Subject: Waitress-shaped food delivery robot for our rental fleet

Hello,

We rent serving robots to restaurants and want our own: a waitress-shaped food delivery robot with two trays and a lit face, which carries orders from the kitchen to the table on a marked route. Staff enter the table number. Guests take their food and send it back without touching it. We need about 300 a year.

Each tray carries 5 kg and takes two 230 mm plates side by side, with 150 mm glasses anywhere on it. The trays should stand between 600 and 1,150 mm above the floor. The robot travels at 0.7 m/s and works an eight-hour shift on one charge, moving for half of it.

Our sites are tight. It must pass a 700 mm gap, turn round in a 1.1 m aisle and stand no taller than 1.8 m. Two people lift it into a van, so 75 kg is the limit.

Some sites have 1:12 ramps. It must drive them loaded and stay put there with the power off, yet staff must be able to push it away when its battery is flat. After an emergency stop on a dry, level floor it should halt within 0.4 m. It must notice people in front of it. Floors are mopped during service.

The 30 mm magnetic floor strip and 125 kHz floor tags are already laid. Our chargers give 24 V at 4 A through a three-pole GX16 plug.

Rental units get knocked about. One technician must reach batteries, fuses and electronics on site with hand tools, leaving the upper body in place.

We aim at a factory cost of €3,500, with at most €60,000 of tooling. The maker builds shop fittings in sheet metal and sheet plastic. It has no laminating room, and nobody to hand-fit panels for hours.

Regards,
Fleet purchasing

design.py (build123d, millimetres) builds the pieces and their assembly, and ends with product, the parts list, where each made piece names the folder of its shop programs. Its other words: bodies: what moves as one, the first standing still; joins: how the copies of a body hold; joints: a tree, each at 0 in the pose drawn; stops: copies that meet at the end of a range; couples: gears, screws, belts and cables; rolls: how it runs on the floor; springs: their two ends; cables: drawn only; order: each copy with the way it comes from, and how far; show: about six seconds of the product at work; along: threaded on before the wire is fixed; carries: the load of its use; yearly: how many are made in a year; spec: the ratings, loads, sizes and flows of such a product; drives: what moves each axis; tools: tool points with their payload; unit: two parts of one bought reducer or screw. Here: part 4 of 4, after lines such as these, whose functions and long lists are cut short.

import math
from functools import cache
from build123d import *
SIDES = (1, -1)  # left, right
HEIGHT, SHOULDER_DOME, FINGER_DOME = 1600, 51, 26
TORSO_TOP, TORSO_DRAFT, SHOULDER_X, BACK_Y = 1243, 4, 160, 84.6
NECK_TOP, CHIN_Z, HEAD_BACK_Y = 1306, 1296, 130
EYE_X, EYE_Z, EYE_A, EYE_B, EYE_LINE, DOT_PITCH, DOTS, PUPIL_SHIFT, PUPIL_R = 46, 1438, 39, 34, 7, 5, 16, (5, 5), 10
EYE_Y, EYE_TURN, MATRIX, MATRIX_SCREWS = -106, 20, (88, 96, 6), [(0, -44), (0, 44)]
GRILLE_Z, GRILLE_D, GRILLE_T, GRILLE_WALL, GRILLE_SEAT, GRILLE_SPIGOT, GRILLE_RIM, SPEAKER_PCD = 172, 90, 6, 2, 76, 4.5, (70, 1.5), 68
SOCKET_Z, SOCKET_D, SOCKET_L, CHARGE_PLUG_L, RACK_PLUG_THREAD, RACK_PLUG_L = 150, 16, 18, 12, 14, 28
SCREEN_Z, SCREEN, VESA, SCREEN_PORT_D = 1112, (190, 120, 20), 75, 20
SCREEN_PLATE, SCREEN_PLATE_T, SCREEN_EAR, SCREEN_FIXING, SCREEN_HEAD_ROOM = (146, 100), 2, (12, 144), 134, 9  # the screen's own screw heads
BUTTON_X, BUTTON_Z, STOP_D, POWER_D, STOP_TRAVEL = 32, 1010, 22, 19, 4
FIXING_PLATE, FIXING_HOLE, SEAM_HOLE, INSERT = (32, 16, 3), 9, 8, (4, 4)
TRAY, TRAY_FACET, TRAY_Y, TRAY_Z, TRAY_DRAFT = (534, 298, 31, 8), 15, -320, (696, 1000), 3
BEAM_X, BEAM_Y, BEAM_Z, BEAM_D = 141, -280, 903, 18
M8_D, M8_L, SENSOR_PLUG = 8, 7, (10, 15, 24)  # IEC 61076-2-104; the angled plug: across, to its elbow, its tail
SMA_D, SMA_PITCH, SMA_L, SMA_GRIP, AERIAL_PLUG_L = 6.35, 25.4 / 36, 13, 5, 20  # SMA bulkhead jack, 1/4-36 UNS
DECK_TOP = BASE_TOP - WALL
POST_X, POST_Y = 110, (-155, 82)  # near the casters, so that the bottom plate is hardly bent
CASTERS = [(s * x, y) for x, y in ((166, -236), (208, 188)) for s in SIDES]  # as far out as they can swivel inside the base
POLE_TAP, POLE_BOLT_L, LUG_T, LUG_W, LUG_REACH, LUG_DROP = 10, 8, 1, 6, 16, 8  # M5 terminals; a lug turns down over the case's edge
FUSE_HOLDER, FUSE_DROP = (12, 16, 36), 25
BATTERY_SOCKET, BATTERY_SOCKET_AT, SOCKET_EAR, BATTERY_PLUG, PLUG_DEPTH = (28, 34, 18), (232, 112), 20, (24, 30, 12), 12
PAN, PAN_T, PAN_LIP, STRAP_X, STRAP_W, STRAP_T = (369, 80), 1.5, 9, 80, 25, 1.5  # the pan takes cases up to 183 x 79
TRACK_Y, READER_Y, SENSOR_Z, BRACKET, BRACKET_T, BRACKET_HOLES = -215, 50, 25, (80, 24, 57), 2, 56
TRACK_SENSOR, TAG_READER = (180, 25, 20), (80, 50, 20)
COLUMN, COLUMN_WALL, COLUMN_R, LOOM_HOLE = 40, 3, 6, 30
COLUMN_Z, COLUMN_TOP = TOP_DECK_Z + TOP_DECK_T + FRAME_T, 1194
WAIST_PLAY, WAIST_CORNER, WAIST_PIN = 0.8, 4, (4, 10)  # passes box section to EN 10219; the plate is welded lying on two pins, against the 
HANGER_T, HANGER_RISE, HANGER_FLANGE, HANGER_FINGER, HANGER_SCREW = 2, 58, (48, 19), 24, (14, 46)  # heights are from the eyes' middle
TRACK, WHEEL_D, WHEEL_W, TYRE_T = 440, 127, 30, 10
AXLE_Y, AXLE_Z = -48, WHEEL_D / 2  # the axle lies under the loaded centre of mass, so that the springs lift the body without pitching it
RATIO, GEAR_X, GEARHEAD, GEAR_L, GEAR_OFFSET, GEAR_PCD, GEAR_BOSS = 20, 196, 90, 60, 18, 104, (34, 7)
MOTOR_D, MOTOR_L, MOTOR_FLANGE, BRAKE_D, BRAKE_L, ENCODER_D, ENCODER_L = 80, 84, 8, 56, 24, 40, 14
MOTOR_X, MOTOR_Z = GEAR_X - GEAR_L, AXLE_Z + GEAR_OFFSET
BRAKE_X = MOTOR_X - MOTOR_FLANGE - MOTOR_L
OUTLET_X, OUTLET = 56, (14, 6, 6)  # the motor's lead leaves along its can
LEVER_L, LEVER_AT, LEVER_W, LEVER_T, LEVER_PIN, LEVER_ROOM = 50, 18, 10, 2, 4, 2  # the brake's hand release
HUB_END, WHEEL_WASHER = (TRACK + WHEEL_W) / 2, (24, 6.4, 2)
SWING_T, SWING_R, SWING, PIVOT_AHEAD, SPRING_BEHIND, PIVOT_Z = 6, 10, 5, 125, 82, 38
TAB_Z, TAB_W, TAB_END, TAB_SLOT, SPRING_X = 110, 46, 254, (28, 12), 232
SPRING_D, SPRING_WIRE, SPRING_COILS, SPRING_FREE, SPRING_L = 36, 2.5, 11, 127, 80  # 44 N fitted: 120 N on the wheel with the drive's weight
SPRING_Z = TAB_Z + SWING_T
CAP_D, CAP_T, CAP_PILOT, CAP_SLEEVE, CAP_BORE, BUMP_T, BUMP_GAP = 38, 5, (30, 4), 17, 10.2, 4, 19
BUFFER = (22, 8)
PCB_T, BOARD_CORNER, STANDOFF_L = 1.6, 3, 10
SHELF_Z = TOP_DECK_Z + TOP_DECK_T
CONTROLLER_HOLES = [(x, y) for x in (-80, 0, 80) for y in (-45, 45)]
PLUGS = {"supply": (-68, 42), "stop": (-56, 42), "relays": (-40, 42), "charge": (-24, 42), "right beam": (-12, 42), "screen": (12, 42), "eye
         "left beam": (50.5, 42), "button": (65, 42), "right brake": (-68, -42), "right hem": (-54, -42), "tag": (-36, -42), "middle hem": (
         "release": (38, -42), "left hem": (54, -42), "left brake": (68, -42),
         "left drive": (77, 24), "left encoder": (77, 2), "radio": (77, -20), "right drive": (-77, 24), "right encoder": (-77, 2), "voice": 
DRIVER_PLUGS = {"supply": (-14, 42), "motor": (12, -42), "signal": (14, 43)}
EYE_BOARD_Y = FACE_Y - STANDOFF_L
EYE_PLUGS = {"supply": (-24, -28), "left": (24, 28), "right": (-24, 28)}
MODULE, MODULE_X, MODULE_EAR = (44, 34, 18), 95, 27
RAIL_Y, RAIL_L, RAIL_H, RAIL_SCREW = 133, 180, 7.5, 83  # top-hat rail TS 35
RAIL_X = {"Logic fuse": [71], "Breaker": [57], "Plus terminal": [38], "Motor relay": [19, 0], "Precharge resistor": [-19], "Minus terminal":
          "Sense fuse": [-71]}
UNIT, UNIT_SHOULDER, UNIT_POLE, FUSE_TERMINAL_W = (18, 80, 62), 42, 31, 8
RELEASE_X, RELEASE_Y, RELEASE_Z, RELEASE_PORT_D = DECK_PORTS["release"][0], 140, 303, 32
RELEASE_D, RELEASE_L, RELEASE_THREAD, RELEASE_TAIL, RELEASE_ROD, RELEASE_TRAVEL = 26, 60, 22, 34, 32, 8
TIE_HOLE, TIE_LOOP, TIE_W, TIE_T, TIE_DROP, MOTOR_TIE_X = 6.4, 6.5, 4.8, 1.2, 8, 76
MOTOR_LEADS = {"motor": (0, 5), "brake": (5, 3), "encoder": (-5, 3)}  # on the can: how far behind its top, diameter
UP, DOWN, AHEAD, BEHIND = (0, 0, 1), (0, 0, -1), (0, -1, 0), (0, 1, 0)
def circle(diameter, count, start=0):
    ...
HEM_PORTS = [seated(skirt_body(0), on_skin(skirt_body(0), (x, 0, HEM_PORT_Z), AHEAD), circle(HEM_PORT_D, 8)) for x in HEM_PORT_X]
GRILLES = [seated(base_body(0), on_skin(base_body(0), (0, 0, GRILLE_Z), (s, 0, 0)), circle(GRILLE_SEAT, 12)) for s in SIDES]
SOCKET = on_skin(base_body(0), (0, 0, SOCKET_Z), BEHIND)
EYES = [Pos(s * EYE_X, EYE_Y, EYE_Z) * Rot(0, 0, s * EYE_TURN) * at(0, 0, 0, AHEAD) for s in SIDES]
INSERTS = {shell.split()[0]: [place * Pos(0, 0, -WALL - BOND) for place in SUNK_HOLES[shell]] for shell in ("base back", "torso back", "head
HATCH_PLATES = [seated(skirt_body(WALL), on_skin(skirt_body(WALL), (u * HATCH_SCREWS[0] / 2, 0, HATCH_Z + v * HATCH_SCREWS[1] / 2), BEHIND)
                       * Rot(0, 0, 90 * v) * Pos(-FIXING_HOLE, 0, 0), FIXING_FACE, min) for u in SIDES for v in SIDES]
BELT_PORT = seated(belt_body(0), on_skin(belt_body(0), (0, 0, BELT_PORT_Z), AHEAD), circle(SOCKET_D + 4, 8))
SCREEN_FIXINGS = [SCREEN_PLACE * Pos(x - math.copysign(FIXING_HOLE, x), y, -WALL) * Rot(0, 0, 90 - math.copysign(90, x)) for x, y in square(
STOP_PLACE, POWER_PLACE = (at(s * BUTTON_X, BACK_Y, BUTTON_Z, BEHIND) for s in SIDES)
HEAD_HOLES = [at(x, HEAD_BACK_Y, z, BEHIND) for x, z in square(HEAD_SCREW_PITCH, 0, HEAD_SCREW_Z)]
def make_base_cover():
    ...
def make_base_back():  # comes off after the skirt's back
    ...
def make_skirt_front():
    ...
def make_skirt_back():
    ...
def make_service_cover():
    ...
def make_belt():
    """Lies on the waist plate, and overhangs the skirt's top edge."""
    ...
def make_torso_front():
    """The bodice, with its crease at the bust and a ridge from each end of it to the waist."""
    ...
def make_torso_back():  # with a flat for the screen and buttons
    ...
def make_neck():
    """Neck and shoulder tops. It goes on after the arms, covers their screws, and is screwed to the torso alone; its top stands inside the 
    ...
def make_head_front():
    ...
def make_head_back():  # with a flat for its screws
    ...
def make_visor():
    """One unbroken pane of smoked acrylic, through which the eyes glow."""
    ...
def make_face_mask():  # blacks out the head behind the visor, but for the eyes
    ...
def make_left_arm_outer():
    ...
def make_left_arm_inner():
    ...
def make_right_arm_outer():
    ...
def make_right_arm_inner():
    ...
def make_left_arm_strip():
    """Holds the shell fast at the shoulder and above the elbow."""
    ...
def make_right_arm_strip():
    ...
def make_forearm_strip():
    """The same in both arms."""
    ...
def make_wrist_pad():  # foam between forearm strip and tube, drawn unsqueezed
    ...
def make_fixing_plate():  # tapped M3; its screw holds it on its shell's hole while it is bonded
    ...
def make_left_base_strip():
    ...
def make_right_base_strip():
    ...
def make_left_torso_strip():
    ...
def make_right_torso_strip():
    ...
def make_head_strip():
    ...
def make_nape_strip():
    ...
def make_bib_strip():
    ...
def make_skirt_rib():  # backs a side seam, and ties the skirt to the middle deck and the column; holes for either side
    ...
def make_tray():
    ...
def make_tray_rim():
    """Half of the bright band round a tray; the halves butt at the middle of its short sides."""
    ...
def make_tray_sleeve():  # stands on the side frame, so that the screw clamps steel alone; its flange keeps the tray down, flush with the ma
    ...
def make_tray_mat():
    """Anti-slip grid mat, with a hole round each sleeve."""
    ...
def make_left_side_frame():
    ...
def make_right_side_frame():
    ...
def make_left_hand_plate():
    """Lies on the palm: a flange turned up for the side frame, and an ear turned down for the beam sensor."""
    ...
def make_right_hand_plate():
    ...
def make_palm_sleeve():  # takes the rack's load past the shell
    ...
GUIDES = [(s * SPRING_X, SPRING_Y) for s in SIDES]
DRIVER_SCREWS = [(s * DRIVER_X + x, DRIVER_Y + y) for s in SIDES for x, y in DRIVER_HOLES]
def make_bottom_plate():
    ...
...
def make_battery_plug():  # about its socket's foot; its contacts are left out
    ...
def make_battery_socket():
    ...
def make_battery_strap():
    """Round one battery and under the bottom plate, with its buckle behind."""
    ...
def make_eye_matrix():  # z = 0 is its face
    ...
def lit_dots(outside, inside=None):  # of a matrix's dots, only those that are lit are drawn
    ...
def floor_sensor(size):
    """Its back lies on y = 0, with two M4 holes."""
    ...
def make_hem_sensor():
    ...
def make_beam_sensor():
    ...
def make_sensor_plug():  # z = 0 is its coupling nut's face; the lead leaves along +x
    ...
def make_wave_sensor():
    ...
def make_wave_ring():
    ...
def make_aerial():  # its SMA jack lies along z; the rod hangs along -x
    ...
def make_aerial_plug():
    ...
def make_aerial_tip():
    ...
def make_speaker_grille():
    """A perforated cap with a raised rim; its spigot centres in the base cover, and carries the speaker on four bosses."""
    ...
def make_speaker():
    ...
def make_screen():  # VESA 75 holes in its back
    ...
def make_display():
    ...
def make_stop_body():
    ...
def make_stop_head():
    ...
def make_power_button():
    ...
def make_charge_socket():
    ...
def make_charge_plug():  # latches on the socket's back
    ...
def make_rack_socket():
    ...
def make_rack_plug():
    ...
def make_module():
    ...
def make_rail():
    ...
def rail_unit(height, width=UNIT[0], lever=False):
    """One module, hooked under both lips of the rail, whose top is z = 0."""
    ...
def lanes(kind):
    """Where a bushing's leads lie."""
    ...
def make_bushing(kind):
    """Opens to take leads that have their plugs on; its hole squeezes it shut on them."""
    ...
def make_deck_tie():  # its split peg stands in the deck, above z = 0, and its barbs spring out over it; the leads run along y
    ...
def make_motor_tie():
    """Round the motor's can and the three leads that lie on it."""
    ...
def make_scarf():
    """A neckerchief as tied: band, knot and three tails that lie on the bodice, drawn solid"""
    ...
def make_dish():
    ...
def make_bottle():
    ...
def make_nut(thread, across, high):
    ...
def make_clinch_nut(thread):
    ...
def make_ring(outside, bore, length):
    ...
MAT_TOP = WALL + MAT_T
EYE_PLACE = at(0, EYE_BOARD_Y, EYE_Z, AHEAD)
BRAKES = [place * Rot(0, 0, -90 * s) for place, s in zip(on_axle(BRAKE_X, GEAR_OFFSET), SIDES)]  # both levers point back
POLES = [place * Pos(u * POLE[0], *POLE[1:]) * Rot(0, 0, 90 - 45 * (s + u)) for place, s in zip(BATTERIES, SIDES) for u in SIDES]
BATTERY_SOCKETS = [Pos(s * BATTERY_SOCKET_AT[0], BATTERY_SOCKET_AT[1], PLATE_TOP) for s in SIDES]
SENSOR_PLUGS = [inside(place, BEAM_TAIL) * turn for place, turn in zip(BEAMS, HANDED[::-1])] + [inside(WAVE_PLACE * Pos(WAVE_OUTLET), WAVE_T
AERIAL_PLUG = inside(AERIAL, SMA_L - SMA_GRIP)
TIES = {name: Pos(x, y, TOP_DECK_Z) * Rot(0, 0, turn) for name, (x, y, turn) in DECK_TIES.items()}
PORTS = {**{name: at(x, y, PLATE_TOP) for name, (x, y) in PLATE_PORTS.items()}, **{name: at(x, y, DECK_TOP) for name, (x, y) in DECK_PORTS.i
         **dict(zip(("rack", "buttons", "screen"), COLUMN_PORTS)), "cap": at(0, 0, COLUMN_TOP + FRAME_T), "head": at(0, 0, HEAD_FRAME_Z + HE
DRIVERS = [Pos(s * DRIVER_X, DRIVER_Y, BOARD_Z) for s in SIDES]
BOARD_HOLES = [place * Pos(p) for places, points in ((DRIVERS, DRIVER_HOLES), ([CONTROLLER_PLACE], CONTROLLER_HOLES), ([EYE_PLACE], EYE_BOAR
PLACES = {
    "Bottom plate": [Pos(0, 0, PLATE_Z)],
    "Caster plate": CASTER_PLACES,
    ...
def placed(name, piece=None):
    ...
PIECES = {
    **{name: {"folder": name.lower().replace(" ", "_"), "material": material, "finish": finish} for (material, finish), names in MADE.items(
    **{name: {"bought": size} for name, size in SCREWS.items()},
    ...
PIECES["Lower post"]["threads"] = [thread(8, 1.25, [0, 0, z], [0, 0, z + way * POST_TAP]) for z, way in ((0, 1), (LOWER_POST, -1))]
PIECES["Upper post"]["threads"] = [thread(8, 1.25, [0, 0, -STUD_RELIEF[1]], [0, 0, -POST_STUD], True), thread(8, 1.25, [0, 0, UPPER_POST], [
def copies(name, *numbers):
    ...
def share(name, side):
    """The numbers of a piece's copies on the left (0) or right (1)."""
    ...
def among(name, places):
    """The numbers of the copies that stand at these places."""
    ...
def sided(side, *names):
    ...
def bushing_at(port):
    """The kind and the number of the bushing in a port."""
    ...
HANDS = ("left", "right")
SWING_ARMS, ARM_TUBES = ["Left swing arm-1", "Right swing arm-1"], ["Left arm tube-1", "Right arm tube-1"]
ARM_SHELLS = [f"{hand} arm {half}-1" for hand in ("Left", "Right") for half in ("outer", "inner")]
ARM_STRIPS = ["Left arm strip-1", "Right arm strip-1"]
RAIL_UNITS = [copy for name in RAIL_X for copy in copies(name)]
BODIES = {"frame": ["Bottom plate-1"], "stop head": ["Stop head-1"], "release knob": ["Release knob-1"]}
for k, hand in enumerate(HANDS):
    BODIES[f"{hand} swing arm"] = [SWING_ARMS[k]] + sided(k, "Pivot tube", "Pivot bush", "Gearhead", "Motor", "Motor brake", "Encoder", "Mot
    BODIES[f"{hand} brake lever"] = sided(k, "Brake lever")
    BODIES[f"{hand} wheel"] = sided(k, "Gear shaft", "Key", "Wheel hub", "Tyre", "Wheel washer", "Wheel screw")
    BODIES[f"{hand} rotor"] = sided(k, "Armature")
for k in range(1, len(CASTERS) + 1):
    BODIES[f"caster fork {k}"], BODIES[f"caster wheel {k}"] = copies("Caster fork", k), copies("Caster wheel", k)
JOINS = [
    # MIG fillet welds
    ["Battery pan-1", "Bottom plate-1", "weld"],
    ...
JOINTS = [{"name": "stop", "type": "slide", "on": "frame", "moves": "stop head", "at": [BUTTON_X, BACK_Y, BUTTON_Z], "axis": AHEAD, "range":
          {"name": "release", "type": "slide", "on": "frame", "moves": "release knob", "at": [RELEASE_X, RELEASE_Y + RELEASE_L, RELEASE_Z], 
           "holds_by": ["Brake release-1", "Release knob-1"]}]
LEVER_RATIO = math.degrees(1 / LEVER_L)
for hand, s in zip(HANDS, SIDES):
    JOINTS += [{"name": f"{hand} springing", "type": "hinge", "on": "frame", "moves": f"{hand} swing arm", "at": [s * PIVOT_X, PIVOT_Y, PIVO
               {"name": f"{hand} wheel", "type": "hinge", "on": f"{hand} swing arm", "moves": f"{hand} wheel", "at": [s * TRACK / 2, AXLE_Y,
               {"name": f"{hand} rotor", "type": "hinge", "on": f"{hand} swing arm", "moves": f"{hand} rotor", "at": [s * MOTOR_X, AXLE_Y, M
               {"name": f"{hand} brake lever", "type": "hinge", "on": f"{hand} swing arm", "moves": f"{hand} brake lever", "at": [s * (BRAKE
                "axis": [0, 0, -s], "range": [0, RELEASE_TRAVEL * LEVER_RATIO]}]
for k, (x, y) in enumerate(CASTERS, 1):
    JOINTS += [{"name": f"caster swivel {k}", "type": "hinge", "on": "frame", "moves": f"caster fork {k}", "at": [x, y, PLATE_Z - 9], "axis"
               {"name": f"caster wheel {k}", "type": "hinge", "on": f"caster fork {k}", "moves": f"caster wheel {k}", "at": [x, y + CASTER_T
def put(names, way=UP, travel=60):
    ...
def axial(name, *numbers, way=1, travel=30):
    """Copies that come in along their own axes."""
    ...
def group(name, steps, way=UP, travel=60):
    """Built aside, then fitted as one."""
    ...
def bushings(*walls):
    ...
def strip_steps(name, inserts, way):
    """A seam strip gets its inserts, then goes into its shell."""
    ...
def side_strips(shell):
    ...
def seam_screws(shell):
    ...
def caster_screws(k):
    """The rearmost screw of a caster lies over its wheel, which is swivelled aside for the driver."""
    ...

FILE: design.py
def drive_steps(k):
    hand, inward, n = HANDS[k], (-SIDES[k], 0, 0), k + 1
    drive = [*put([SWING_ARMS[k]]), *axial("Pivot tube", n, travel=70), *axial("Pivot bush", *share("Pivot bush", k)),
             *put(sided(k, "Gearhead", "Gear shaft", "Motor", "Armature", "Motor brake", "Brake lever", "Encoder"), inward), *axial("Motor screw", *share("Motor screw", k), travel=90),
             *put(copies("Key", n)), {"put": copies("Motor tie", n), "in_place": "tied"}]
    cap = [*put(copies("Spring cap", n)), *axial("Bump washer", n, way=-1)]
    return [*group(f"{hand} drive", drive, travel=140), *put(copies("Pivot block", n), AHEAD, 120), *axial("Block screw", *share("Block screw", k)), *axial("Pivot pin", n, travel=110),
            *axial("Spring guide", n, travel=70), *axial("Guide screw", n), *axial("Drive spring", n, travel=90), *group(f"{hand} spring cap", cap, travel=70), *axial("Cap screw", n)]


def wheel_steps(k):
    """A wheel comes up from below, and slides onto its shaft."""
    return [{"put": sided(k, "Wheel hub", "Tyre"), "path": [[SIDES[k] * (WHEEL_W + 1), 0, 0], [0, 0, -140]]}, *axial("Wheel washer", k + 1, travel=20), *axial("Wheel screw", k + 1, travel=20)]


def battery_steps(k):
    """A battery gets its fused lead on the bench, then slides in from behind over the pan's lip."""
    bench = [*put(sided(k, "Battery")), *put(sided(k, "Pole lug")), *put(sided(k, "Pole bolt")), *put(sided(k, "Pole boot")), *put(sided(k, "Main fuse"), BEHIND)]
    return [{"group": f"{HANDS[k]} battery", "steps": bench}, {"put": [f"@{HANDS[k]} battery"], "path": [[0, 0, PAN_LIP], [0, 180, 0]]}]


def arm_steps(k):
    """The strips go onto the tube, and both halves are closed over them."""
    hand, out, inward, n = HANDS[k], (SIDES[k], 0, 0), (-SIDES[k], 0, 0), k + 1
    outer, inner = ARM_SHELLS[2 * k:2 * k + 2]
    arm = [*put([ARM_TUBES[k]]), *put(copies("Shoulder flange", n), DOWN), *put(copies("Palm pad", n)), *put([ARM_STRIPS[k]], out), *put(copies("Forearm strip", n), (1, 0, 0)),
           *put(copies("Wrist pad", 2 * n), inward), *put(copies("Wrist pad", 2 * n - 1), out), *put([inner], inward, 200), *put([outer], out), *axial("Palm sleeve", *share("Palm sleeve", k))]
    return group(f"{hand} arm", arm, travel=120) + axial("Shoulder screw", *range(5 + 4 * k, 9 + 4 * k))


def rack_steps(k, fittings):
    """One side of the rack is built up, and screwed to its palm."""
    hand = HANDS[k]
    plate = [*put(f"{hand.title()} hand plate-1"), *axial("Beam sensor", k + 1, travel=60), *axial("Beam nut", k + 1, travel=50)]
    side = [*put(f"{hand.title()} side frame-1"), *group(f"{hand} hand plate", plate, (-SIDES[k], 0, 0), 80), *axial("Frame screw", *share("Frame screw", k)), *fittings]
    return group(f"{hand} rack side", side, AHEAD, 320) + axial("Palm screw", *share("Palm screw", k))


def tray_steps(n, way, travel):
    tray = [*put(copies("Tray", n)), *put(copies("Tray rim", 2 * n - 1), AHEAD, 170), *put(copies("Tray rim", 2 * n), BEHIND, 170), *put(sided(n - 1, "Tray sleeve"))]
    return group(f"tray {n}", tray, way, travel)


DECK_BOARDS = range(1, len(DRIVER_SCREWS) + 1)
PANEL_BOARD = range(DECK_BOARDS.stop, DECK_BOARDS.stop + len(CONTROLLER_HOLES))
FACE_BOARD = range(PANEL_BOARD.stop, len(BOARD_HOLES) + 1)
ORDER = [
    {"put": ["Bottom plate-1"]}, *axial("Caster nut"), *put("Battery pan-1"), *bushings("Bottom plate-1"), *axial("Battery socket"), *axial("Socket screw"),
    *axial("Droop buffer"), *drive_steps(0), *drive_steps(1), *axial("Pin set screw"),
    *[step for k in range(len(CASTERS)) for step in put([f"Caster {part}-{k + 1}" for part in ("plate", "fork", "wheel")], DOWN) + caster_screws(k)],
    *[step for k, name in enumerate(("Track sensor", "Tag reader")) for step in group(
        name.lower(), put(f"{name}-1") + put(copies("Sensor bracket", k + 1)) + axial("Sensor screw", *share("Sensor screw", k)), DOWN)], *axial("Bracket screw"),
    *wheel_steps(0), *wheel_steps(1), *axial("Lower post"), *axial("Post screw", 1, 2, 3, 4),
    *group("middle deck", [*put("Middle deck-1"), *axial("Deck nut"), *axial("Standoff", *DECK_BOARDS, way=-1), *bushings("Middle deck-1"), *put(copies("Driver board")),
                           *axial("Board screw", *DECK_BOARDS), *put("Rail-1"), *put(RAIL_UNITS, (1, 0, 0), RAIL_L), *axial("Rail screw"),
                           *put("Release bracket-1"), *axial("Release screw"), *put("Brake release-1, Release knob-1", BEHIND), *axial("Release nut", travel=40)]),
    *axial("Upper post"), *group("top deck", put("Top deck-1") + bushings("Top deck-1") + axial("Deck tie", way=-1)), *axial("Post screw", 5, 6, 7, 8), *put("Radio module-1, Voice module-1"), *axial("Module screw"),
    *group("controller panel", put("Controller panel-1") + axial("Standoff", *PANEL_BOARD, way=-1)), *axial("Panel screw"),
    *group("column", [*put("Column-1"), *axial("Waist pin"), *put("Waist plate-1", travel=300), *put("Column foot-1", DOWN), *put("Column cap-1"), *bushings("Column-1", "Column cap-1")]),
    *axial("Foot screw"), *group("belt", [*put("Belt-1"), *axial("Rack socket"), *axial("Socket nut", 2)], travel=330),
    *axial("Belt screw"), *put("Back stay-1"), *axial("Stay screw", 1, 2),
    *group("shoulder bar", [*put("Shoulder bar-1"), *put("Neck tube-1"), *put("Neck plate-1")]), *axial("Shoulder screw", 1, 2, 3, 4), *put("Back stay-2", BEHIND), *axial("Stay screw", 3, 4),
    *group("torso back", [*put("Torso back-1"), *axial("Fixing plate", *among("Fixing plate", SCREEN_FIXINGS), way=-1),
                          *group("screen", put("Screen plate-1") + put("Screen-1, Display-1", BEHIND) + axial("Screen screw"), BEHIND), *axial("Plate screw"),
                          *put("Stop button-1, Stop head-1", BEHIND), *axial("Stop nut", travel=40),
                          *axial("Power button", travel=40), *axial("Power nut", travel=40), *strip_steps("Nape strip", INSERTS["neck"][:2], AHEAD)], BEHIND, 120),
    *axial("Slot washer"), *axial("Shell screw", *share("Shell screw", 0)),
    *group("torso front", put("Torso front-1") + side_strips("torso") + strip_steps("Bib strip", INSERTS["neck"][2:], BEHIND), AHEAD, 420), *seam_screws("torso back"),
    *arm_steps(0), *arm_steps(1),
    *rack_steps(0, put("Aerial-1, Aerial tip-1", (1, 0, 0)) + axial("Aerial nut")), *rack_steps(1, put("Wave sensor-1, Wave ring-1", (-1, 0, 0)) + axial("Wave screw")),
    # The rack's harness passes through no hole: it is plugged on at both ends once the sides stand
    *axial("Rack plug"), *axial("Aerial plug"), *axial("Sensor plug", 1, 2), {"put": ["Sensor plug-3"], "path": [[M8_L + 1, 0, 0], [0, 0, -80]]},
    *tray_steps(2, UP, 60), *axial("Tray screw", *share("Tray screw", 1)), *put("Neck-1", travel=180), *seam_screws("neck"),
    *group("head frame", [*put("Head frame-1"), *axial("Standoff", *FACE_BOARD, way=-1), *bushings("Head frame-1"), *axial("Eye board"), *axial("Board screw", *FACE_BOARD),
                          *put("Eye hanger-1", AHEAD), *axial("Hanger screw"), *[step for k in (0, 1) for step in put(sided(k, "Eye matrix", "Eye rings", "Pupil"), AHEAD)], *axial("Matrix screw")]),
    *axial("Neck screw"), *put("Head back-1", BEHIND, 150), *axial("Shell screw", *among("Shell screw", HEAD_HOLES)),
    *group("face", [*put("Head front-1"), *strip_steps("Head strip", INSERTS["head"], BEHIND), *put("Face mask-1", AHEAD, 120), *put("Visor-1", AHEAD, 120)], AHEAD, 150),
    *seam_screws("head back"),
    # Base, skirt and lower tray go on last, so that they come off first, with the upper body left standing
    *group("base cover", [*put("Base cover-1"), *side_strips("base"), *axial("Speaker grille"), *axial("Speaker", way=-1), *axial("Speaker screw")], AHEAD, 360), *axial("Cover screw", 1, 2),
    *group("skirt front", [*put("Skirt front-1"), *axial("Hem sensor"), *[step for k, s in enumerate(SIDES) for step in group(
        f"{HANDS[k]} skirt rib", put(sided(k, "Skirt rib")) + axial("Rib nut", *share("Rib nut", k)), BEHIND)]], AHEAD, 320), *axial("Rib foot screw"), *axial("Rib head screw"),
    *axial("Controller board"), *axial("Board screw", *PANEL_BOARD),
    *battery_steps(0), *battery_steps(1), {"put": copies("Battery strap"), "in_place": "tied"}, *put(copies("Battery plug"), BEHIND),
    *group("base back", [*put("Base back-1"), *axial("Charge socket"), *axial("Socket nut", 1), *axial("Charge plug", way=-1)], BEHIND, 220), *axial("Cover screw", 3, 4, 5, 6), *seam_screws("base back"),
    *group("skirt back", put("Skirt back-1") + axial("Fixing plate", *among("Fixing plate", HATCH_PLATES), way=-1), BEHIND, 240), *seam_screws("skirt back"),
    *put("Service cover-1", BEHIND), *axial("Hatch screw"), {"put": ["Scarf-1"], "in_place": "tied"},
    *tray_steps(1, AHEAD, 320), {"put": copies("Tray screw", *share("Tray screw", 0)), "path": [[0, 0, 50], [0, -350, 0]]}, *put(copies("Tray mat"), travel=40),
    *put("Dish-1", travel=40), *put("Green bottle-1, Brown bottle-1, Orange bottle-1", travel=40),
]


# ---------------------------------------------------------------- product: cables
BEND, BOWDEN_BEND = 3.5, 7


def lead(d, colour, *points, bend=BEND, end_on="frame", riding=0):
    """A cable along corner points, each rounded to bend diameters. So many of its last points are riding on the body end_on."""
    points, through = [Vector(p) for p in points], []
    ways = [(b - a).normalized() for a, b in zip(points, points[1:])]
    bodies = ["frame"] * (len(points) - riding) + [end_on] * riding
    marks = [(bodies[0], points[0], ways[0])]
    for body, corner, before, after in zip(bodies[1:], points[1:], ways, ways[1:]):
        back = max(bend * d * math.tan(math.radians(before.get_angle(after)) / 2), 2)
        marks += [(body, corner - before * back, before), (body, corner + after * back, after)]
    for body, point, way in marks + [(bodies[-1], points[-1], ways[-1])]:
        if not through or (point - Vector(through[-1][1])).dot(way) > 1:
            through.append([body, [round(v, 2) for v in point], [round(v, 3) for v in way]])
    return {"d": d, "finish": f"{colour} rubber", "through": through}


def above(point, z):
    return (point[0], point[1], z)


def hop(start, end, z=352):
    """From one upright terminal over to another."""
    return [start, above(start, z), above(end, z), end]


def local(place, *point):
    return tuple((place * Pos(*point)).position)


LOOM_Y, LOOM_Z = 108, 346  # the controller's leads hang behind the top deck, and run on under it


def plug(name, shift=0, z=LOOM_Z):
    """Out of a plug on the controller, and down to a height."""
    x, y, height = local(CONTROLLER_PLACE, PLUGS[name][0] + shift, PLUGS[name][1], PCB_T + 1)
    lane = LOOM_Y + (height - SHELF_Z) / 8
    return [(x, y, height), (x, lane, height), (x, lane, z)]


def onto(end, z=LOOM_Z):
    """Down from a height onto an upright terminal."""
    return [above(end, z), end]


def driver_plug(k, name, shift=0):
    return local(DRIVERS[k], DRIVER_PLUGS[name][0] + shift, DRIVER_PLUGS[name][1], PCB_T + 1)


def eye_plug(name, rise=1):
    return local(EYE_PLACE, *EYE_PLUGS[name], PCB_T + rise)


def module_plug(s, dx=0, dy=0):
    return (s * MODULE_X + dx, dy, SHELF_Z + MODULE[2])


def pole(name, end, shift=0, number=1):
    """The front (-1) or rear (1) terminal of a unit on the rail."""
    return (RAIL_X[name][number - 1] + shift, RAIL_Y + end * UNIT_POLE, DECK_TOP + RAIL_H + UNIT_SHOULDER)


def in_port(port, lane, z):
    """A point on the axis of one hole in a port's bushing, so far from the wall's face."""
    return local(PORTS[port], *lanes(bushing_at(port)[0])[lane], z)


def gripped(port, lane, *heights):
    """From one height to another, through one hole of an upright bushing."""
    return [above(in_port(port, lane, 0), z) for z in heights]


def tied(tie, lane):
    """Through a tie under the top deck, as one of three leads."""
    x, z = circle(TIE_LOOP - 3, 3, 30)[lane]
    return [local(TIES[tie], x, y, z - TIE_DROP) for y in (-14, 14)]


def on_can(name, x):
    """Where a lead lies on a motor's can."""
    behind, d = MOTOR_LEADS[name]
    return (x, AXLE_Y + behind, MOTOR_Z + math.sqrt(((MOTOR_D + d) / 2) ** 2 - behind**2))


def battery_contact(s, u, y):
    """In line with the outer (1) or inner (-1) contact of the left (1) or right (-1) battery socket, so far behind its middle."""
    return local(BATTERY_SOCKETS[SIDES.index(s)], s * u * BATTERY_PLUG[0] / 5, y, BATTERY_SOCKET[2] / 2)


def to_battery_plug(place, drop, s, u):
    """From under a pole, down the battery's case and into its plug."""
    start, corner = local(place, LUG_REACH, 0, -drop), battery_contact(s, u, 74 - 5 * u)
    return [start, above(start, 130), above(corner, 125), corner, battery_contact(s, u, BATTERY_SOCKET[1] / 2 - PLUG_DEPTH + BATTERY_PLUG[1])]


def from_battery(s, u, z):
    """From a battery's socket, up through the middle deck to a height."""
    corner = battery_contact(s, u, -36)
    return [battery_contact(s, u, -BATTERY_SOCKET[1] / 2), corner, above(corner, 150), *gripped(f"{HANDS[SIDES.index(s)]} battery", SIDES.index(s * u), 215, z)]


def up_column(start, lane):
    """Under the top deck, and into the column through one of the eight holes of its bushing."""
    return [*start, *gripped("loom", lane, LOOM_Z, COLUMN_Z + 20)]


def out_of_column(port, lane=0):
    return [in_port(port, lane, z) for z in (-COLUMN / 2, 15)]


def to_belt(start, lane, hole):
    """Up the column, and out of its front bushing to the socket in the belt."""
    return up_column(start, lane) + out_of_column("rack", hole) + [local(BELT_PORT, *lanes("Quad bushing")[hole], -SOCKET_L - back) for back in (14, 0)]


def from_belt(dx, dz):
    return [local(BELT_PORT, dx, dz, RACK_PLUG_L), local(BELT_PORT, dx, dz, RACK_PLUG_L + 12)]


def to_sensor_plug(k, back):
    _, elbow, tail = SENSOR_PLUG
    return [local(SENSOR_PLUGS[k], tail + u, 0, elbow) for u in (back, 0)]


def to_socket(hole, start):
    """Down through the deck and round the batteries, with slack for the base's back, to the plug on the charging socket."""
    lane, height = 3.5 * (1 - hole), start[-1][2]
    return [*start, (-POST_X - 15, LOOM_Y, height), *gripped("charge", hole, height, 215), (lane - 200, 85, 200), (lane - 200, 198, 155 + lane), (-110, 202, 105 + lane), (lane, 194, SOCKET_Z - 8),
            local(SOCKET, -lane, 0, -SOCKET_L - CHARGE_PLUG_L)]


# Supply rails
#   24 V battery, 22 Ah: each battery's own fuse 25 A and plug, then breaker 20 A, plus and minus terminals; 2.5 mm2, up to each smaller fuse
#   24 V drives, 2 x 8 A peak: through both motor relays in series to each driver board, then through its slow fuse of 5 A to its motor; 1.5 mm2
#   24 V sense, 0.2 mA: from the drives' rail through the sense fuse 0.25 A to the controller; 0.33 mm2
#   24 V logic, 1.5 A: logic fuse 4 A, the controller's fast fuse 2.5 A and supply switch, then converters for 12 V 1.5 A, 5 V 0.5 A and 3.3 V 0.1 A
#   24 V run, 0.4 A: from the logic rail through the stop button and the brake release's switch to both relays' coils and both brakes, each on an output of the controller
#   24 V charge, 4 A: socket, charge fuse, terminals; the socket's third pole tells the controller to block travel
#   12 V rack, 0.1 A: through a resettable fuse 0.2 A to wave and beam sensors, whose signals come back through optocouplers
#   5 V eyes, 0.4 A: from the eye board's converter to both LED matrices
# The stop button drops both relays and applies both brakes, while the logic stays on.
# The brake release, pulled and turned, lifts both brakes by cable, with no current and with the stop latched; its switch keeps both relays open meanwhile.
# The first relay charges the drivers through the precharge resistor, then the second bridges it. The controller reads the drives' rail at each start, and so finds a welded contact.
# The power button starts the controller, which holds its own supply, and lets it go at a second press or under 22 V.
# Each load has its own keyed plug on the controller: screen, eyes, voice, wave, beams, track and tag on 12 V; encoders, hem sensors and radio on 5 V.
# Screen, track sensor and tag reader talk through RS-232 transceivers; every other line from outside meets a series resistor and a clamp.
# The rack's harness has a plug at the belt and one at each device; the charging leads part at their socket; screen, buttons and hem sensors have plugs on their backs.
# Every bushing grips its leads, so those in the column are held at both ends; a drive's leads flex only in the loop between their bushing and the tie on the motor.
# A cable of several cores is one line here, and the small plugs are left out
CABLES = [
    *[lead(4, "red", *[local(place, LUG_REACH, 0, -drop) for drop in (LUG_DROP, FUSE_DROP)]) for place in PLACES["Main fuse"]],
    *[lead(4, "red", *to_battery_plug(place, FUSE_DROP + FUSE_HOLDER[2], s, s)) for place, s in zip(POLES[::2], SIDES)],
    *[lead(4, "black", *to_battery_plug(place, LUG_DROP, s, -s)) for place, s in zip(POLES[1::2], SIDES)],
    lead(4, "red", *from_battery(1, 1, 356), *onto(pole("Breaker", 1), 356)),
    lead(4, "black", *from_battery(-1, 1, 356), *onto(pole("Minus terminal", 1), 356)),
    lead(4, "blue", *from_battery(1, -1, 290), *[(s * x, y, z) for s in SIDES for x, y, z in [(125, 46, 290), (80, 25, DECK_TOP + 2)][::s]], *from_battery(-1, -1, 290)[::-1]),
    lead(3.2, "red", *hop(pole("Breaker", -1, 4), pole("Plus terminal", -1), 335)),
    lead(3.2, "red", *hop(pole("Plus terminal", 1, 4), pole("Motor relay", 1), 335)),
    lead(3.2, "red", *hop(pole("Motor relay", -1, 2), pole("Motor relay", -1, -2, 2), 335)),
    lead(2.6, "orange", *hop(pole("Motor relay", -1, -2), pole("Precharge resistor", -1), 340)),
    lead(2.6, "orange", *hop(pole("Precharge resistor", 1), pole("Motor relay", 1, 0, 2), 335)),
    lead(3.2, "orange", *onto(pole("Precharge resistor", 1, -4), 335)[::-1], (-47, RAIL_Y + UNIT_POLE + 12, 335), *onto(pole("Sense fuse", 1), 335)),
    lead(2, "orange", *plug("relays", 4), *onto(pole("Sense fuse", -1))),
    lead(3.2, "red", *hop(pole("Charge fuse", -1), pole("Plus terminal", -1, -4), 352)),
    lead(3, "red", *to_socket(0, onto(pole("Charge fuse", 1), 348)[::-1])),
    lead(3, "black", *to_socket(1, onto(pole("Minus terminal", 1, -4), 351)[::-1])),
    lead(3, "blue", *to_socket(2, plug("charge"))),
    lead(3.2, "red", *hop(pole("Plus terminal", -1, 4), pole("Logic fuse", -1), 341)),
    lead(2.6, "red", *plug("supply", -2, 364), *onto(pole("Logic fuse", 1), 364)),
    lead(2.6, "black", *plug("supply", 2), *onto(pole("Minus terminal", -1, 4))),
    *[lead(3, "grey", *plug("relays", shift), *onto(pole("Motor relay", -1, 6, number))) for shift, number in ((-5, 1), (0, 2))],
    lead(3, "yellow", *plug("release"), *onto(local(RELEASE_PLACE, 0, 1 - RELEASE_THREAD / 2, 10 - RELEASE_TAIL))),
    *[lead(3, "grey", *plug(name), *tied("floor", k), *gripped("front", k, LOOM_Z, 220), *gripped(name, 0, 150, SENSOR_Z + size[2]))
      for k, (name, size) in enumerate((("track", TRACK_SENSOR), ("tag", TAG_READER)))],
    *[lead(2, colour, *plug(name, u)[:2], (s * (MODULE_X + 12) + u, LOOM_Y + 10, 440), *onto(module_plug(s, u, 12), 420))
      for name, s in (("radio", 1), ("voice", -1)) for colour, u in (("red", -2), ("black", 0), ("grey", 2))],
    *[lead(3, "black", *plug(f"{name} hem"), *tied("hem", lane), (*corner, 310), local(place, 0, 0, -34), local(place, 0, 0, -18))
      for name, lane, corner, place in zip(("right", "middle", "left"), (0, 2, 1), ((-128, -128), (-14, -158), (128, -128)), HEM_PORTS)],
    lead(3, "grey", *up_column(plug("screen"), 6), *out_of_column("screen"),  # with a loop, so that the screen comes out to be unplugged
         (60, COLUMN / 2 + 15, SCREEN_Z), (60, 62, SCREEN_Z), (0, 62, SCREEN_Z), (0, BACK_Y + SCREEN_PLATE_T, SCREEN_Z)),
    lead(3, "grey", *up_column(plug("eyes"), 2), *gripped("cap", 0, COLUMN_TOP - 30, NECK_TOP + 40), (-46, -35, EYE_Z - 70), (-46, -82, EYE_Z - 60), eye_plug("supply", 16), eye_plug("supply")),
    lead(3, "yellow", *up_column(plug("stop"), 7), *out_of_column("buttons", 0), (BUTTON_X, 38, BUTTON_Z), local(STOP_PLACE, 0, 0, -32)),
    lead(3, "red", *up_column(plug("button"), 5), *out_of_column("buttons", 1), (-BUTTON_X, 38, BUTTON_Z), local(POWER_PLACE, 0, 0, -30)),
    lead(3, "grey", *to_belt(plug("wave"), 4, 1)),
    lead(3, "grey", *to_belt(hop(module_plug(1, 0, -12), (POST_X + 28, -12, LOOM_Z), 410), 0, 0)),
    lead(3.5, "#9aa3ad", *from_belt(-2.3, 2.3), (-60, -145, 932), (-150, -164, 950), (-252, -166, 950), *to_sensor_plug(2, 108)),
    lead(3.5, "#9aa3ad", *from_belt(2.3, 2.3), (60, -145, 932), (150, -175, 950), (229, -300, 975), *[local(AERIAL_PLUG, 0, 0, AERIAL_PLUG_L + back) for back in (16, 0)]),
]
for k, (hand, s) in enumerate(zip(HANDS, SIDES)):
    swing = f"{hand} swing arm"
    lug, elbow, eye = (local(BRAKES[k], LEVER_L, 0, z) for z in (0, 56, LEVER_T / 2 - LEVER_AT))
    nipple, tail = (local(RELEASE_PLACE, *lanes("Large twin bushing")[k], z) for z in (RELEASE_ROD, -RELEASE_TAIL))
    sheath = lead(4, "black", tail, *gripped("release", k, RELEASE_Z, (205, 150)[k]), *onto(elbow, 150), lug, bend=BOWDEN_BEND, end_on=swing, riding=3)
    CABLES += [
        lead(2.6, "red", *onto(pole("Motor relay", 1, 4 * s, 2), 358)[::-1], *tied(hand, 0), *onto(driver_plug(k, "supply", -2.5), 358)),
        lead(2.6, "black", *onto(pole("Minus terminal", -1, 2 * s - 2), 352)[::-1], *tied(hand, 1), *onto(driver_plug(k, "supply", 2.5), 352)),
        lead(3, "grey", *plug(f"{hand} drive"), *tied(hand, 2), *onto(driver_plug(k, "signal"))),
        lead(5, "black", *onto(driver_plug(k, "motor"), 320)[::-1], *gripped(f"{hand} motor", 0, 320, 180), *onto(on_can("motor", s * (MOTOR_TIE_X + 24)), 190),
             on_can("motor", s * (OUTLET_X + OUTLET[0] / 2)), end_on=swing, riding=3),
        *[lead(3, colour, *plug(f"{hand} {name}"), *gripped(hand, lane, LOOM_Z, 175), *onto(on_can(name, s * (MOTOR_TIE_X + 16)), 185), on_can(name, s * x),
               above(on_can(name, s * x), MOTOR_Z + d / 2 - 0.5), end_on=swing, riding=4)
          for name, colour, lane, x, d in (("brake", "yellow", 1 - k, BRAKE_X - 7, BRAKE_D), ("encoder", "grey", k, BRAKE_X - BRAKE_L - ENCODER_L / 2, ENCODER_D))],
        sheath,
        {"d": 1.5, "finish": "stainless steel", "through": [["release knob", nipple, AHEAD], *sheath["through"], [f"{hand} brake lever", eye, (-s, 0, 0)]]},
        *[lead(3, colour, *hop(module_plug(-1, 0, 4 * lane - 16), (-POST_X - 28, 4 * lane - 16, LOOM_Z), 410), *gripped("speakers", lane, LOOM_Z - 20, 235), (s * SPRING_X, 3 * s * u, 235),
               *[local(GRILLES[k], 3 * u, 0, -GRILLE_SPIGOT - 28 - back) for back in (18, 0)]) for colour, u, lane in (("white", 1, k), ("black", -1, 3 - k))],
        lead(3, "black", *to_belt(plug(f"{hand} beam"), 2 - s, 3 - k)),
        lead(3, "black", *from_belt(2.3 * s, -2.3), (s * 50, -160, BEAM_Z + 3), *to_sensor_plug(k, 25)),
        lead(2, "grey", eye_plug(hand), eye_plug(hand, 12), (s * 52, EYE_BOARD_Y - 10, EYE_Z + 22), *[local(EYES[k], s * HANGER_FINGER, 0, -MATRIX[2] - back) for back in (14, 0)]),
    ]

product = {
    "name": "Waitress delivery robot",
    "yearly": 300,
    "pieces": PIECES,
    "bodies": BODIES,
    "joins": JOINS,
    "joints": JOINTS,
    "stops": [{"joint": f"{hand} springing", "at": angle, "between": [SWING_ARMS[k], f"{name}-{k + 1}"]} for k, hand in enumerate(HANDS) for angle, name in ((-SWING, "Droop buffer"), (SWING, "Bump washer"))],
    "couples": [{"follows": f"{hand} rotor", "drive": f"{hand} wheel", "ratio": RATIO, "between": sided(k, "Armature", "Gear shaft"), "unit": True} for k, hand in enumerate(HANDS)]
    + [{"follows": f"{hand} brake lever", "drive": "release", "ratio": LEVER_RATIO, "cable": True} for hand in HANDS],
    "springs": [{"copy": f"Drive spring-{k + 1}", "from": [f"{HANDS[k]} swing arm", [x, y, SPRING_Z]], "to": ["frame", [x, y, SPRING_Z + SPRING_L]]} for k, (x, y) in enumerate(GUIDES)],
    # 0.19 N m x 20 x 0.8 at 3.5 A; 6.5 N m within the drivers' limit of 8 A ahead. The controller travels at 0.1 to 0.7 m/s, down ramps at no more than 0.4, and never backwards.
    # The brakes give 3 N m at each wheel: they stop the loaded robot from 0.7 m/s in 0.25 m, and hold it on a dry 1:12 ramp.
    # Loaded, 80 N m keep the rear casters down: it takes 180 N of braking to lift them, and the brakes, or the drives at their 4.5 A, give under 120 N.
    "drives": [{"joint": f"{hand} wheel", "by": sided(k, "Motor", "Armature"), "rated": 3, "peak": 6.5, "speed": 900, "brake": True} for k, hand in enumerate(HANDS)],
    "rolls": {"along": AHEAD, "wheels": [[f"{hand} wheel", f"Tyre-{k}"] for k, hand in enumerate(HANDS, 1)] + [[f"caster wheel {k}", f"Caster wheel-{k}"] for k in range(1, 5)]},
    "tools": [{"on": f"Tray-{k}", "at": [0, TRAY_Y, z + MAT_TOP], "payload_kg": 5} for k, z in enumerate(TRAY_Z, 1)],
    "carries": [{"on": [tray], "newtons": 50} for tray in copies("Tray")],
    "cables": CABLES,
    "order": ORDER,
    "show": [{"light": True, "seconds": 0.5}, {"move": {"roll": 900}, "seconds": 2.3}, {"move": {"left springing": 3, "right springing": 3}, "seconds": 0.3},
             {"move": {"left springing": 0, "right springing": 0}, "seconds": 0.3}],
    "spec": {"size": [None, None, HEIGHT], "grams": 60000, "volts": 24, "watts": 55, "run_hours": 8},
}

if __name__ == "__main__":
    assembly = Compound(children=[
        *placed("Bottom plate", make_bottom_plate()),  # Bottom plate
        *placed("Caster plate", make_caster_plate()),  # Caster plate
        *placed("Caster fork", make_caster_fork()),  # Caster fork
        *placed("Caster wheel", make_caster_wheel()),  # Caster wheel
        *placed("Caster screw"),  # Caster screw
        *placed("Caster nut", make_clinch_nut(5)),  # Caster nut
        *placed("Sensor bracket", make_sensor_bracket()),  # Sensor bracket
        *placed("Bracket screw"),  # Bracket screw
        *placed("Track sensor", floor_sensor(TRACK_SENSOR)),  # Track sensor
        *placed("Tag reader", floor_sensor(TAG_READER)),  # Tag reader
        *placed("Sensor screw"),  # Sensor screw
        *placed("Left swing arm", make_left_swing_arm()),  # Left swing arm
        *placed("Right swing arm", make_right_swing_arm()),  # Right swing arm
        *placed("Pivot tube", make_pivot_tube()),  # Pivot tube
        *placed("Pivot bush", make_pivot_bush()),  # Pivot bush
        *placed("Pivot block", make_pivot_block()),  # Pivot block
        *placed("Block screw"),  # Block screw
        *placed("Pivot pin", make_pivot_pin()),  # Pivot pin
        *placed("Pin set screw"),  # Pin set screw
        *placed("Key", make_key()),  # Key
        *placed("Wheel hub", make_wheel_hub()),  # Wheel hub
        *placed("Tyre", make_tyre()),  # Tyre
        *placed("Wheel washer", make_ring(*WHEEL_WASHER)),  # Wheel washer
        *placed("Wheel screw"),  # Wheel screw
        *placed("Gearhead", make_gearhead()),  # Gearhead
        *placed("Gear shaft", make_gear_shaft()),  # Gear shaft
        *placed("Motor", make_motor()),  # Motor
        *placed("Armature", make_armature()),  # Armature
        *placed("Motor brake", make_motor_brake()),  # Motor brake

        *placed("Brake lever", make_brake_lever()),  # Brake lever
        *placed("Motor tie", make_motor_tie()),  # Motor tie
        *placed("Encoder", make_encoder()),  # Encoder
        *placed("Motor screw"),  # Motor screw
        *placed("Spring guide", make_spring_guide()),  # Spring guide
        *placed("Guide screw"),  # Guide screw
        *placed("Droop buffer", make_ring(BUFFER[0], CAP_BORE, BUFFER[1])),  # Droop buffer
        *placed("Drive spring", make_drive_spring()),  # Drive spring
        *placed("Bump washer", make_ring(CAP_SLEEVE, CAP_BORE, BUMP_T)),  # Bump washer
        *placed("Spring cap", make_spring_cap()),  # Spring cap
        *placed("Cap screw"),  # Cap screw
        *placed("Battery pan", make_battery_pan()),  # Battery pan
        *placed("Battery", make_battery()),  # Battery
        *placed("Battery strap", make_battery_strap()),  # Battery strap
        *placed("Main fuse", make_main_fuse()),  # Main fuse
        *placed("Pole boot", make_pole_boot()),  # Pole boot
        *placed("Pole lug", make_pole_lug()),  # Pole lug
        *placed("Pole bolt", make_pole_bolt()),  # Pole bolt
        *placed("Battery socket", make_battery_socket()),  # Battery socket
        *placed("Battery plug", make_battery_plug()),  # Battery plug
        *placed("Socket screw"),  # Socket screw
        *placed("Lower post", make_lower_post()),  # Lower post
        *placed("Post screw"),  # Post screw
        *placed("Middle deck", make_middle_deck()),  # Middle deck
        *placed("Deck nut", make_clinch_nut(4)),  # Deck nut
        *placed("Upper post", make_upper_post()),  # Upper post
        *placed("Top deck", make_top_deck()),  # Top deck
        *placed("Bushing", make_bushing("Bushing")),  # Bushing
        *placed("Twin bushing", make_bushing("Twin bushing")),  # Twin bushing
        *placed("Quad bushing", make_bushing("Quad bushing")),  # Quad bushing
        *placed("Large bushing", make_bushing("Large bushing")),  # Large bushing
        *placed("Large twin bushing", make_bushing("Large twin bushing")),  # Large twin bushing
        *placed("Loom bushing", make_bushing("Loom bushing")),  # Loom bushing
        *placed("Deck tie", make_deck_tie()),  # Deck tie
        *placed("Release bracket", make_release_bracket()),  # Release bracket
        *placed("Release screw"),  # Release screw
        *placed("Brake release", make_brake_release()),  # Brake release
        *placed("Release knob", make_release_knob()),  # Release knob
        *placed("Release nut", make_nut(RELEASE_THREAD, 27, 4)),  # Release nut
        *placed("Controller panel", make_controller_panel()),  # Controller panel
        *placed("Panel screw"),  # Panel screw
        *placed("Standoff", make_ring(4.2, 3, STANDOFF_L)),  # Standoff
        *placed("Controller board", make_controller_board()),  # Controller board
        *placed("Driver board", make_driver_board()),  # Driver board
        *placed("Eye board", make_eye_board()),  # Eye board
        *placed("Board screw"),  # Board screw
        *placed("Radio module", make_module()),  # Radio module
        *placed("Voice module", make_module()),  # Voice module
        *placed("Module screw"),  # Module screw
        *placed("Rail", make_rail()),  # Rail
        *placed("Rail screw"),  # Rail screw
        *placed("Breaker", rail_unit(UNIT[2], lever=True)),  # Breaker
        *placed("Plus terminal", rail_unit(UNIT_SHOULDER + 4)),  # Plus terminal
        *placed("Motor relay", rail_unit(UNIT[2])),  # Motor relay
        *placed("Precharge resistor", rail_unit(UNIT[2])),  # Precharge resistor
        *placed("Minus terminal", rail_unit(UNIT_SHOULDER + 4)),  # Minus terminal
        *placed("Charge fuse", rail_unit(UNIT[2])),  # Charge fuse
        *placed("Logic fuse", rail_unit(UNIT[2], FUSE_TERMINAL_W)),  # Logic fuse
        *placed("Sense fuse", rail_unit(UNIT[2], FUSE_TERMINAL_W)),  # Sense fuse
        *placed("Base cover", make_base_cover()),  # Base cover
        *placed("Base back", make_base_back()),  # Base back
        *placed("Cover screw"),  # Cover screw
        *placed("Speaker grille", make_speaker_grille()),  # Speaker grille
        *placed("Speaker", make_speaker()),  # Speaker
        *placed("Speaker screw"),  # Speaker screw
        *placed("Charge socket", make_charge_socket()),  # Charge socket
        *placed("Charge plug", make_charge_plug()),  # Charge plug
        *placed("Rack socket", make_rack_socket()),  # Rack socket
        *placed("Rack plug", make_rack_plug()),  # Rack plug
        *placed("Socket nut", make_nut(SOCKET_D, 19, 3)),  # Socket nut
        *placed("Column foot", make_column_foot()),  # Column foot
        *placed("Column", make_column()),  # Column
        *placed("Waist pin", make_ring(WAIST_PIN[0], 2.4, WAIST_PIN[1])),  # Waist pin
        *placed("Waist plate", make_waist_plate()),  # Waist plate
        *placed("Column cap", make_column_cap()),  # Column cap
        *placed("Foot screw"),  # Foot screw
        *placed("Skirt front", make_skirt_front()),  # Skirt front
        *placed("Skirt back", make_skirt_back()),  # Skirt back
        *placed("Hem sensor", make_hem_sensor()),  # Hem sensor
        *placed("Fixing plate", make_fixing_plate()),  # Fixing plate
        *placed("Left base strip", make_left_base_strip()),  # Left base strip
        *placed("Right base strip", make_right_base_strip()),  # Right base strip
        *placed("Left torso strip", make_left_torso_strip()),  # Left torso strip
        *placed("Right torso strip", make_right_torso_strip()),  # Right torso strip
        *placed("Head strip", make_head_strip()),  # Head strip
        *placed("Nape strip", make_nape_strip()),  # Nape strip
        *placed("Bib strip", make_bib_strip()),  # Bib strip
        *placed("Insert", solid_of(sleeve(INSERT[0], 3, -INSERT[1], 0))),  # Insert
        *placed("Skirt rib", make_skirt_rib()),  # Skirt rib
        *placed("Rib nut", make_clinch_nut(3)),  # Rib nut
        *placed("Rib foot screw"),  # Rib foot screw
        *placed("Rib head screw"),  # Rib head screw
        *placed("Seam screw"),  # Seam screw
        *placed("Service cover", make_service_cover()),  # Service cover
        *placed("Hatch screw"),  # Hatch screw
        *placed("Belt", make_belt()),  # Belt
        *placed("Belt screw"),  # Belt screw
        *placed("Back stay", make_back_stay()),  # Back stay
        *placed("Stay screw"),  # Stay screw
        *placed("Shoulder bar", make_shoulder_bar()),  # Shoulder bar
        *placed("Neck tube", make_neck_tube()),  # Neck tube
        *placed("Neck plate", make_neck_plate()),  # Neck plate
        *placed("Shoulder screw"),  # Shoulder screw
        *placed("Left arm tube", make_left_arm_tube()),  # Left arm tube
        *placed("Right arm tube", make_right_arm_tube()),  # Right arm tube
        *placed("Shoulder flange", make_shoulder_flange()),  # Shoulder flange
        *placed("Palm pad", make_palm_pad()),  # Palm pad
        *placed("Torso front", make_torso_front()),  # Torso front
        *placed("Torso back", make_torso_back()),  # Torso back
        *placed("Slot washer", make_ring(12, 4.3, 1)),  # Slot washer
        *placed("Shell screw"),  # Shell screw
        *placed("Screen plate", make_screen_plate()),  # Screen plate
        *placed("Plate screw"),  # Plate screw
        *placed("Screen", make_screen()),  # Screen
        *placed("Display", make_display()),  # Display
        *placed("Screen screw"),  # Screen screw
        *placed("Stop button", make_stop_body()),  # Stop button
        *placed("Stop head", make_stop_head()),  # Stop head
        *placed("Stop nut", make_nut(STOP_D, 27, 4)),  # Stop nut
        *placed("Power button", make_power_button()),  # Power button
        *placed("Power nut", make_nut(POWER_D, 22, 3)),  # Power nut
        *placed("Left arm outer", make_left_arm_outer()),  # Left arm outer
        *placed("Left arm inner", make_left_arm_inner()),  # Left arm inner
        *placed("Right arm outer", make_right_arm_outer()),  # Right arm outer
        *placed("Right arm inner", make_right_arm_inner()),  # Right arm inner
        *placed("Left arm strip", make_left_arm_strip()),  # Left arm strip
        *placed("Right arm strip", make_right_arm_strip()),  # Right arm strip
        *placed("Forearm strip", make_forearm_strip()),  # Forearm strip
        *placed("Wrist pad", make_wrist_pad()),  # Wrist pad
        *placed("Palm sleeve", make_palm_sleeve()),  # Palm sleeve
        *placed("Palm screw"),  # Palm screw
        *placed("Left hand plate", make_left_hand_plate()),  # Left hand plate
        *placed("Right hand plate", make_right_hand_plate()),  # Right hand plate
        *placed("Beam sensor", make_beam_sensor()),  # Beam sensor
        *placed("Beam nut", make_nut(BEAM_D, 24, 4)),  # Beam nut
        *placed("Left side frame", make_left_side_frame()),  # Left side frame
        *placed("Right side frame", make_right_side_frame()),  # Right side frame
        *placed("Frame screw"),  # Frame screw
        *placed("Wave sensor", make_wave_sensor()),  # Wave sensor
        *placed("Wave ring", make_wave_ring()),  # Wave ring
        *placed("Wave screw"),  # Wave screw
        *placed("Aerial", make_aerial()),  # Aerial
        *placed("Aerial tip", make_aerial_tip()),  # Aerial tip
        *placed("Aerial nut", make_nut(SMA_D, 8, 2)),  # Aerial nut
        *placed("Aerial plug", make_aerial_plug()),  # Aerial plug
        *placed("Sensor plug", make_sensor_plug()),  # Sensor plug
        *placed("Tray", make_tray()),  # Tray
        *placed("Tray rim", make_tray_rim()),  # Tray rim
        *placed("Tray mat", make_tray_mat()),  # Tray mat
        *placed("Tray sleeve", make_tray_sleeve()),  # Tray sleeve
        *placed("Tray screw"),  # Tray screw
        *placed("Neck", make_neck()),  # Neck
        *placed("Head frame", make_head_frame()),  # Head frame
        *placed("Neck screw"),  # Neck screw
        *placed("Head back", make_head_back()),  # Head back
        *placed("Head front", make_head_front()),  # Head front
        *placed("Visor", make_visor()),  # Visor
        *placed("Face mask", make_face_mask()),  # Face mask
        *placed("Eye hanger", make_eye_hanger()),  # Eye hanger
        *placed("Hanger screw"),  # Hanger screw
        *placed("Eye matrix", make_eye_matrix()),  # Eye matrix
        *placed("Eye rings", lit_dots((EYE_A, EYE_B), (EYE_A - EYE_LINE, EYE_B - EYE_LINE))),  # Eye rings
        *placed("Pupil", lit_dots((PUPIL_R, PUPIL_R))),  # Pupil
        *placed("Matrix screw"),  # Matrix screw
        *placed("Scarf", make_scarf()),  # Scarf
        *placed("Dish", make_dish()),  # Dish
        *placed("Green bottle", make_bottle()),  # Green bottle
        *placed("Brown bottle", make_bottle()),  # Brown bottle
        *placed("Orange bottle", make_bottle()),  # Orange bottle
    ])
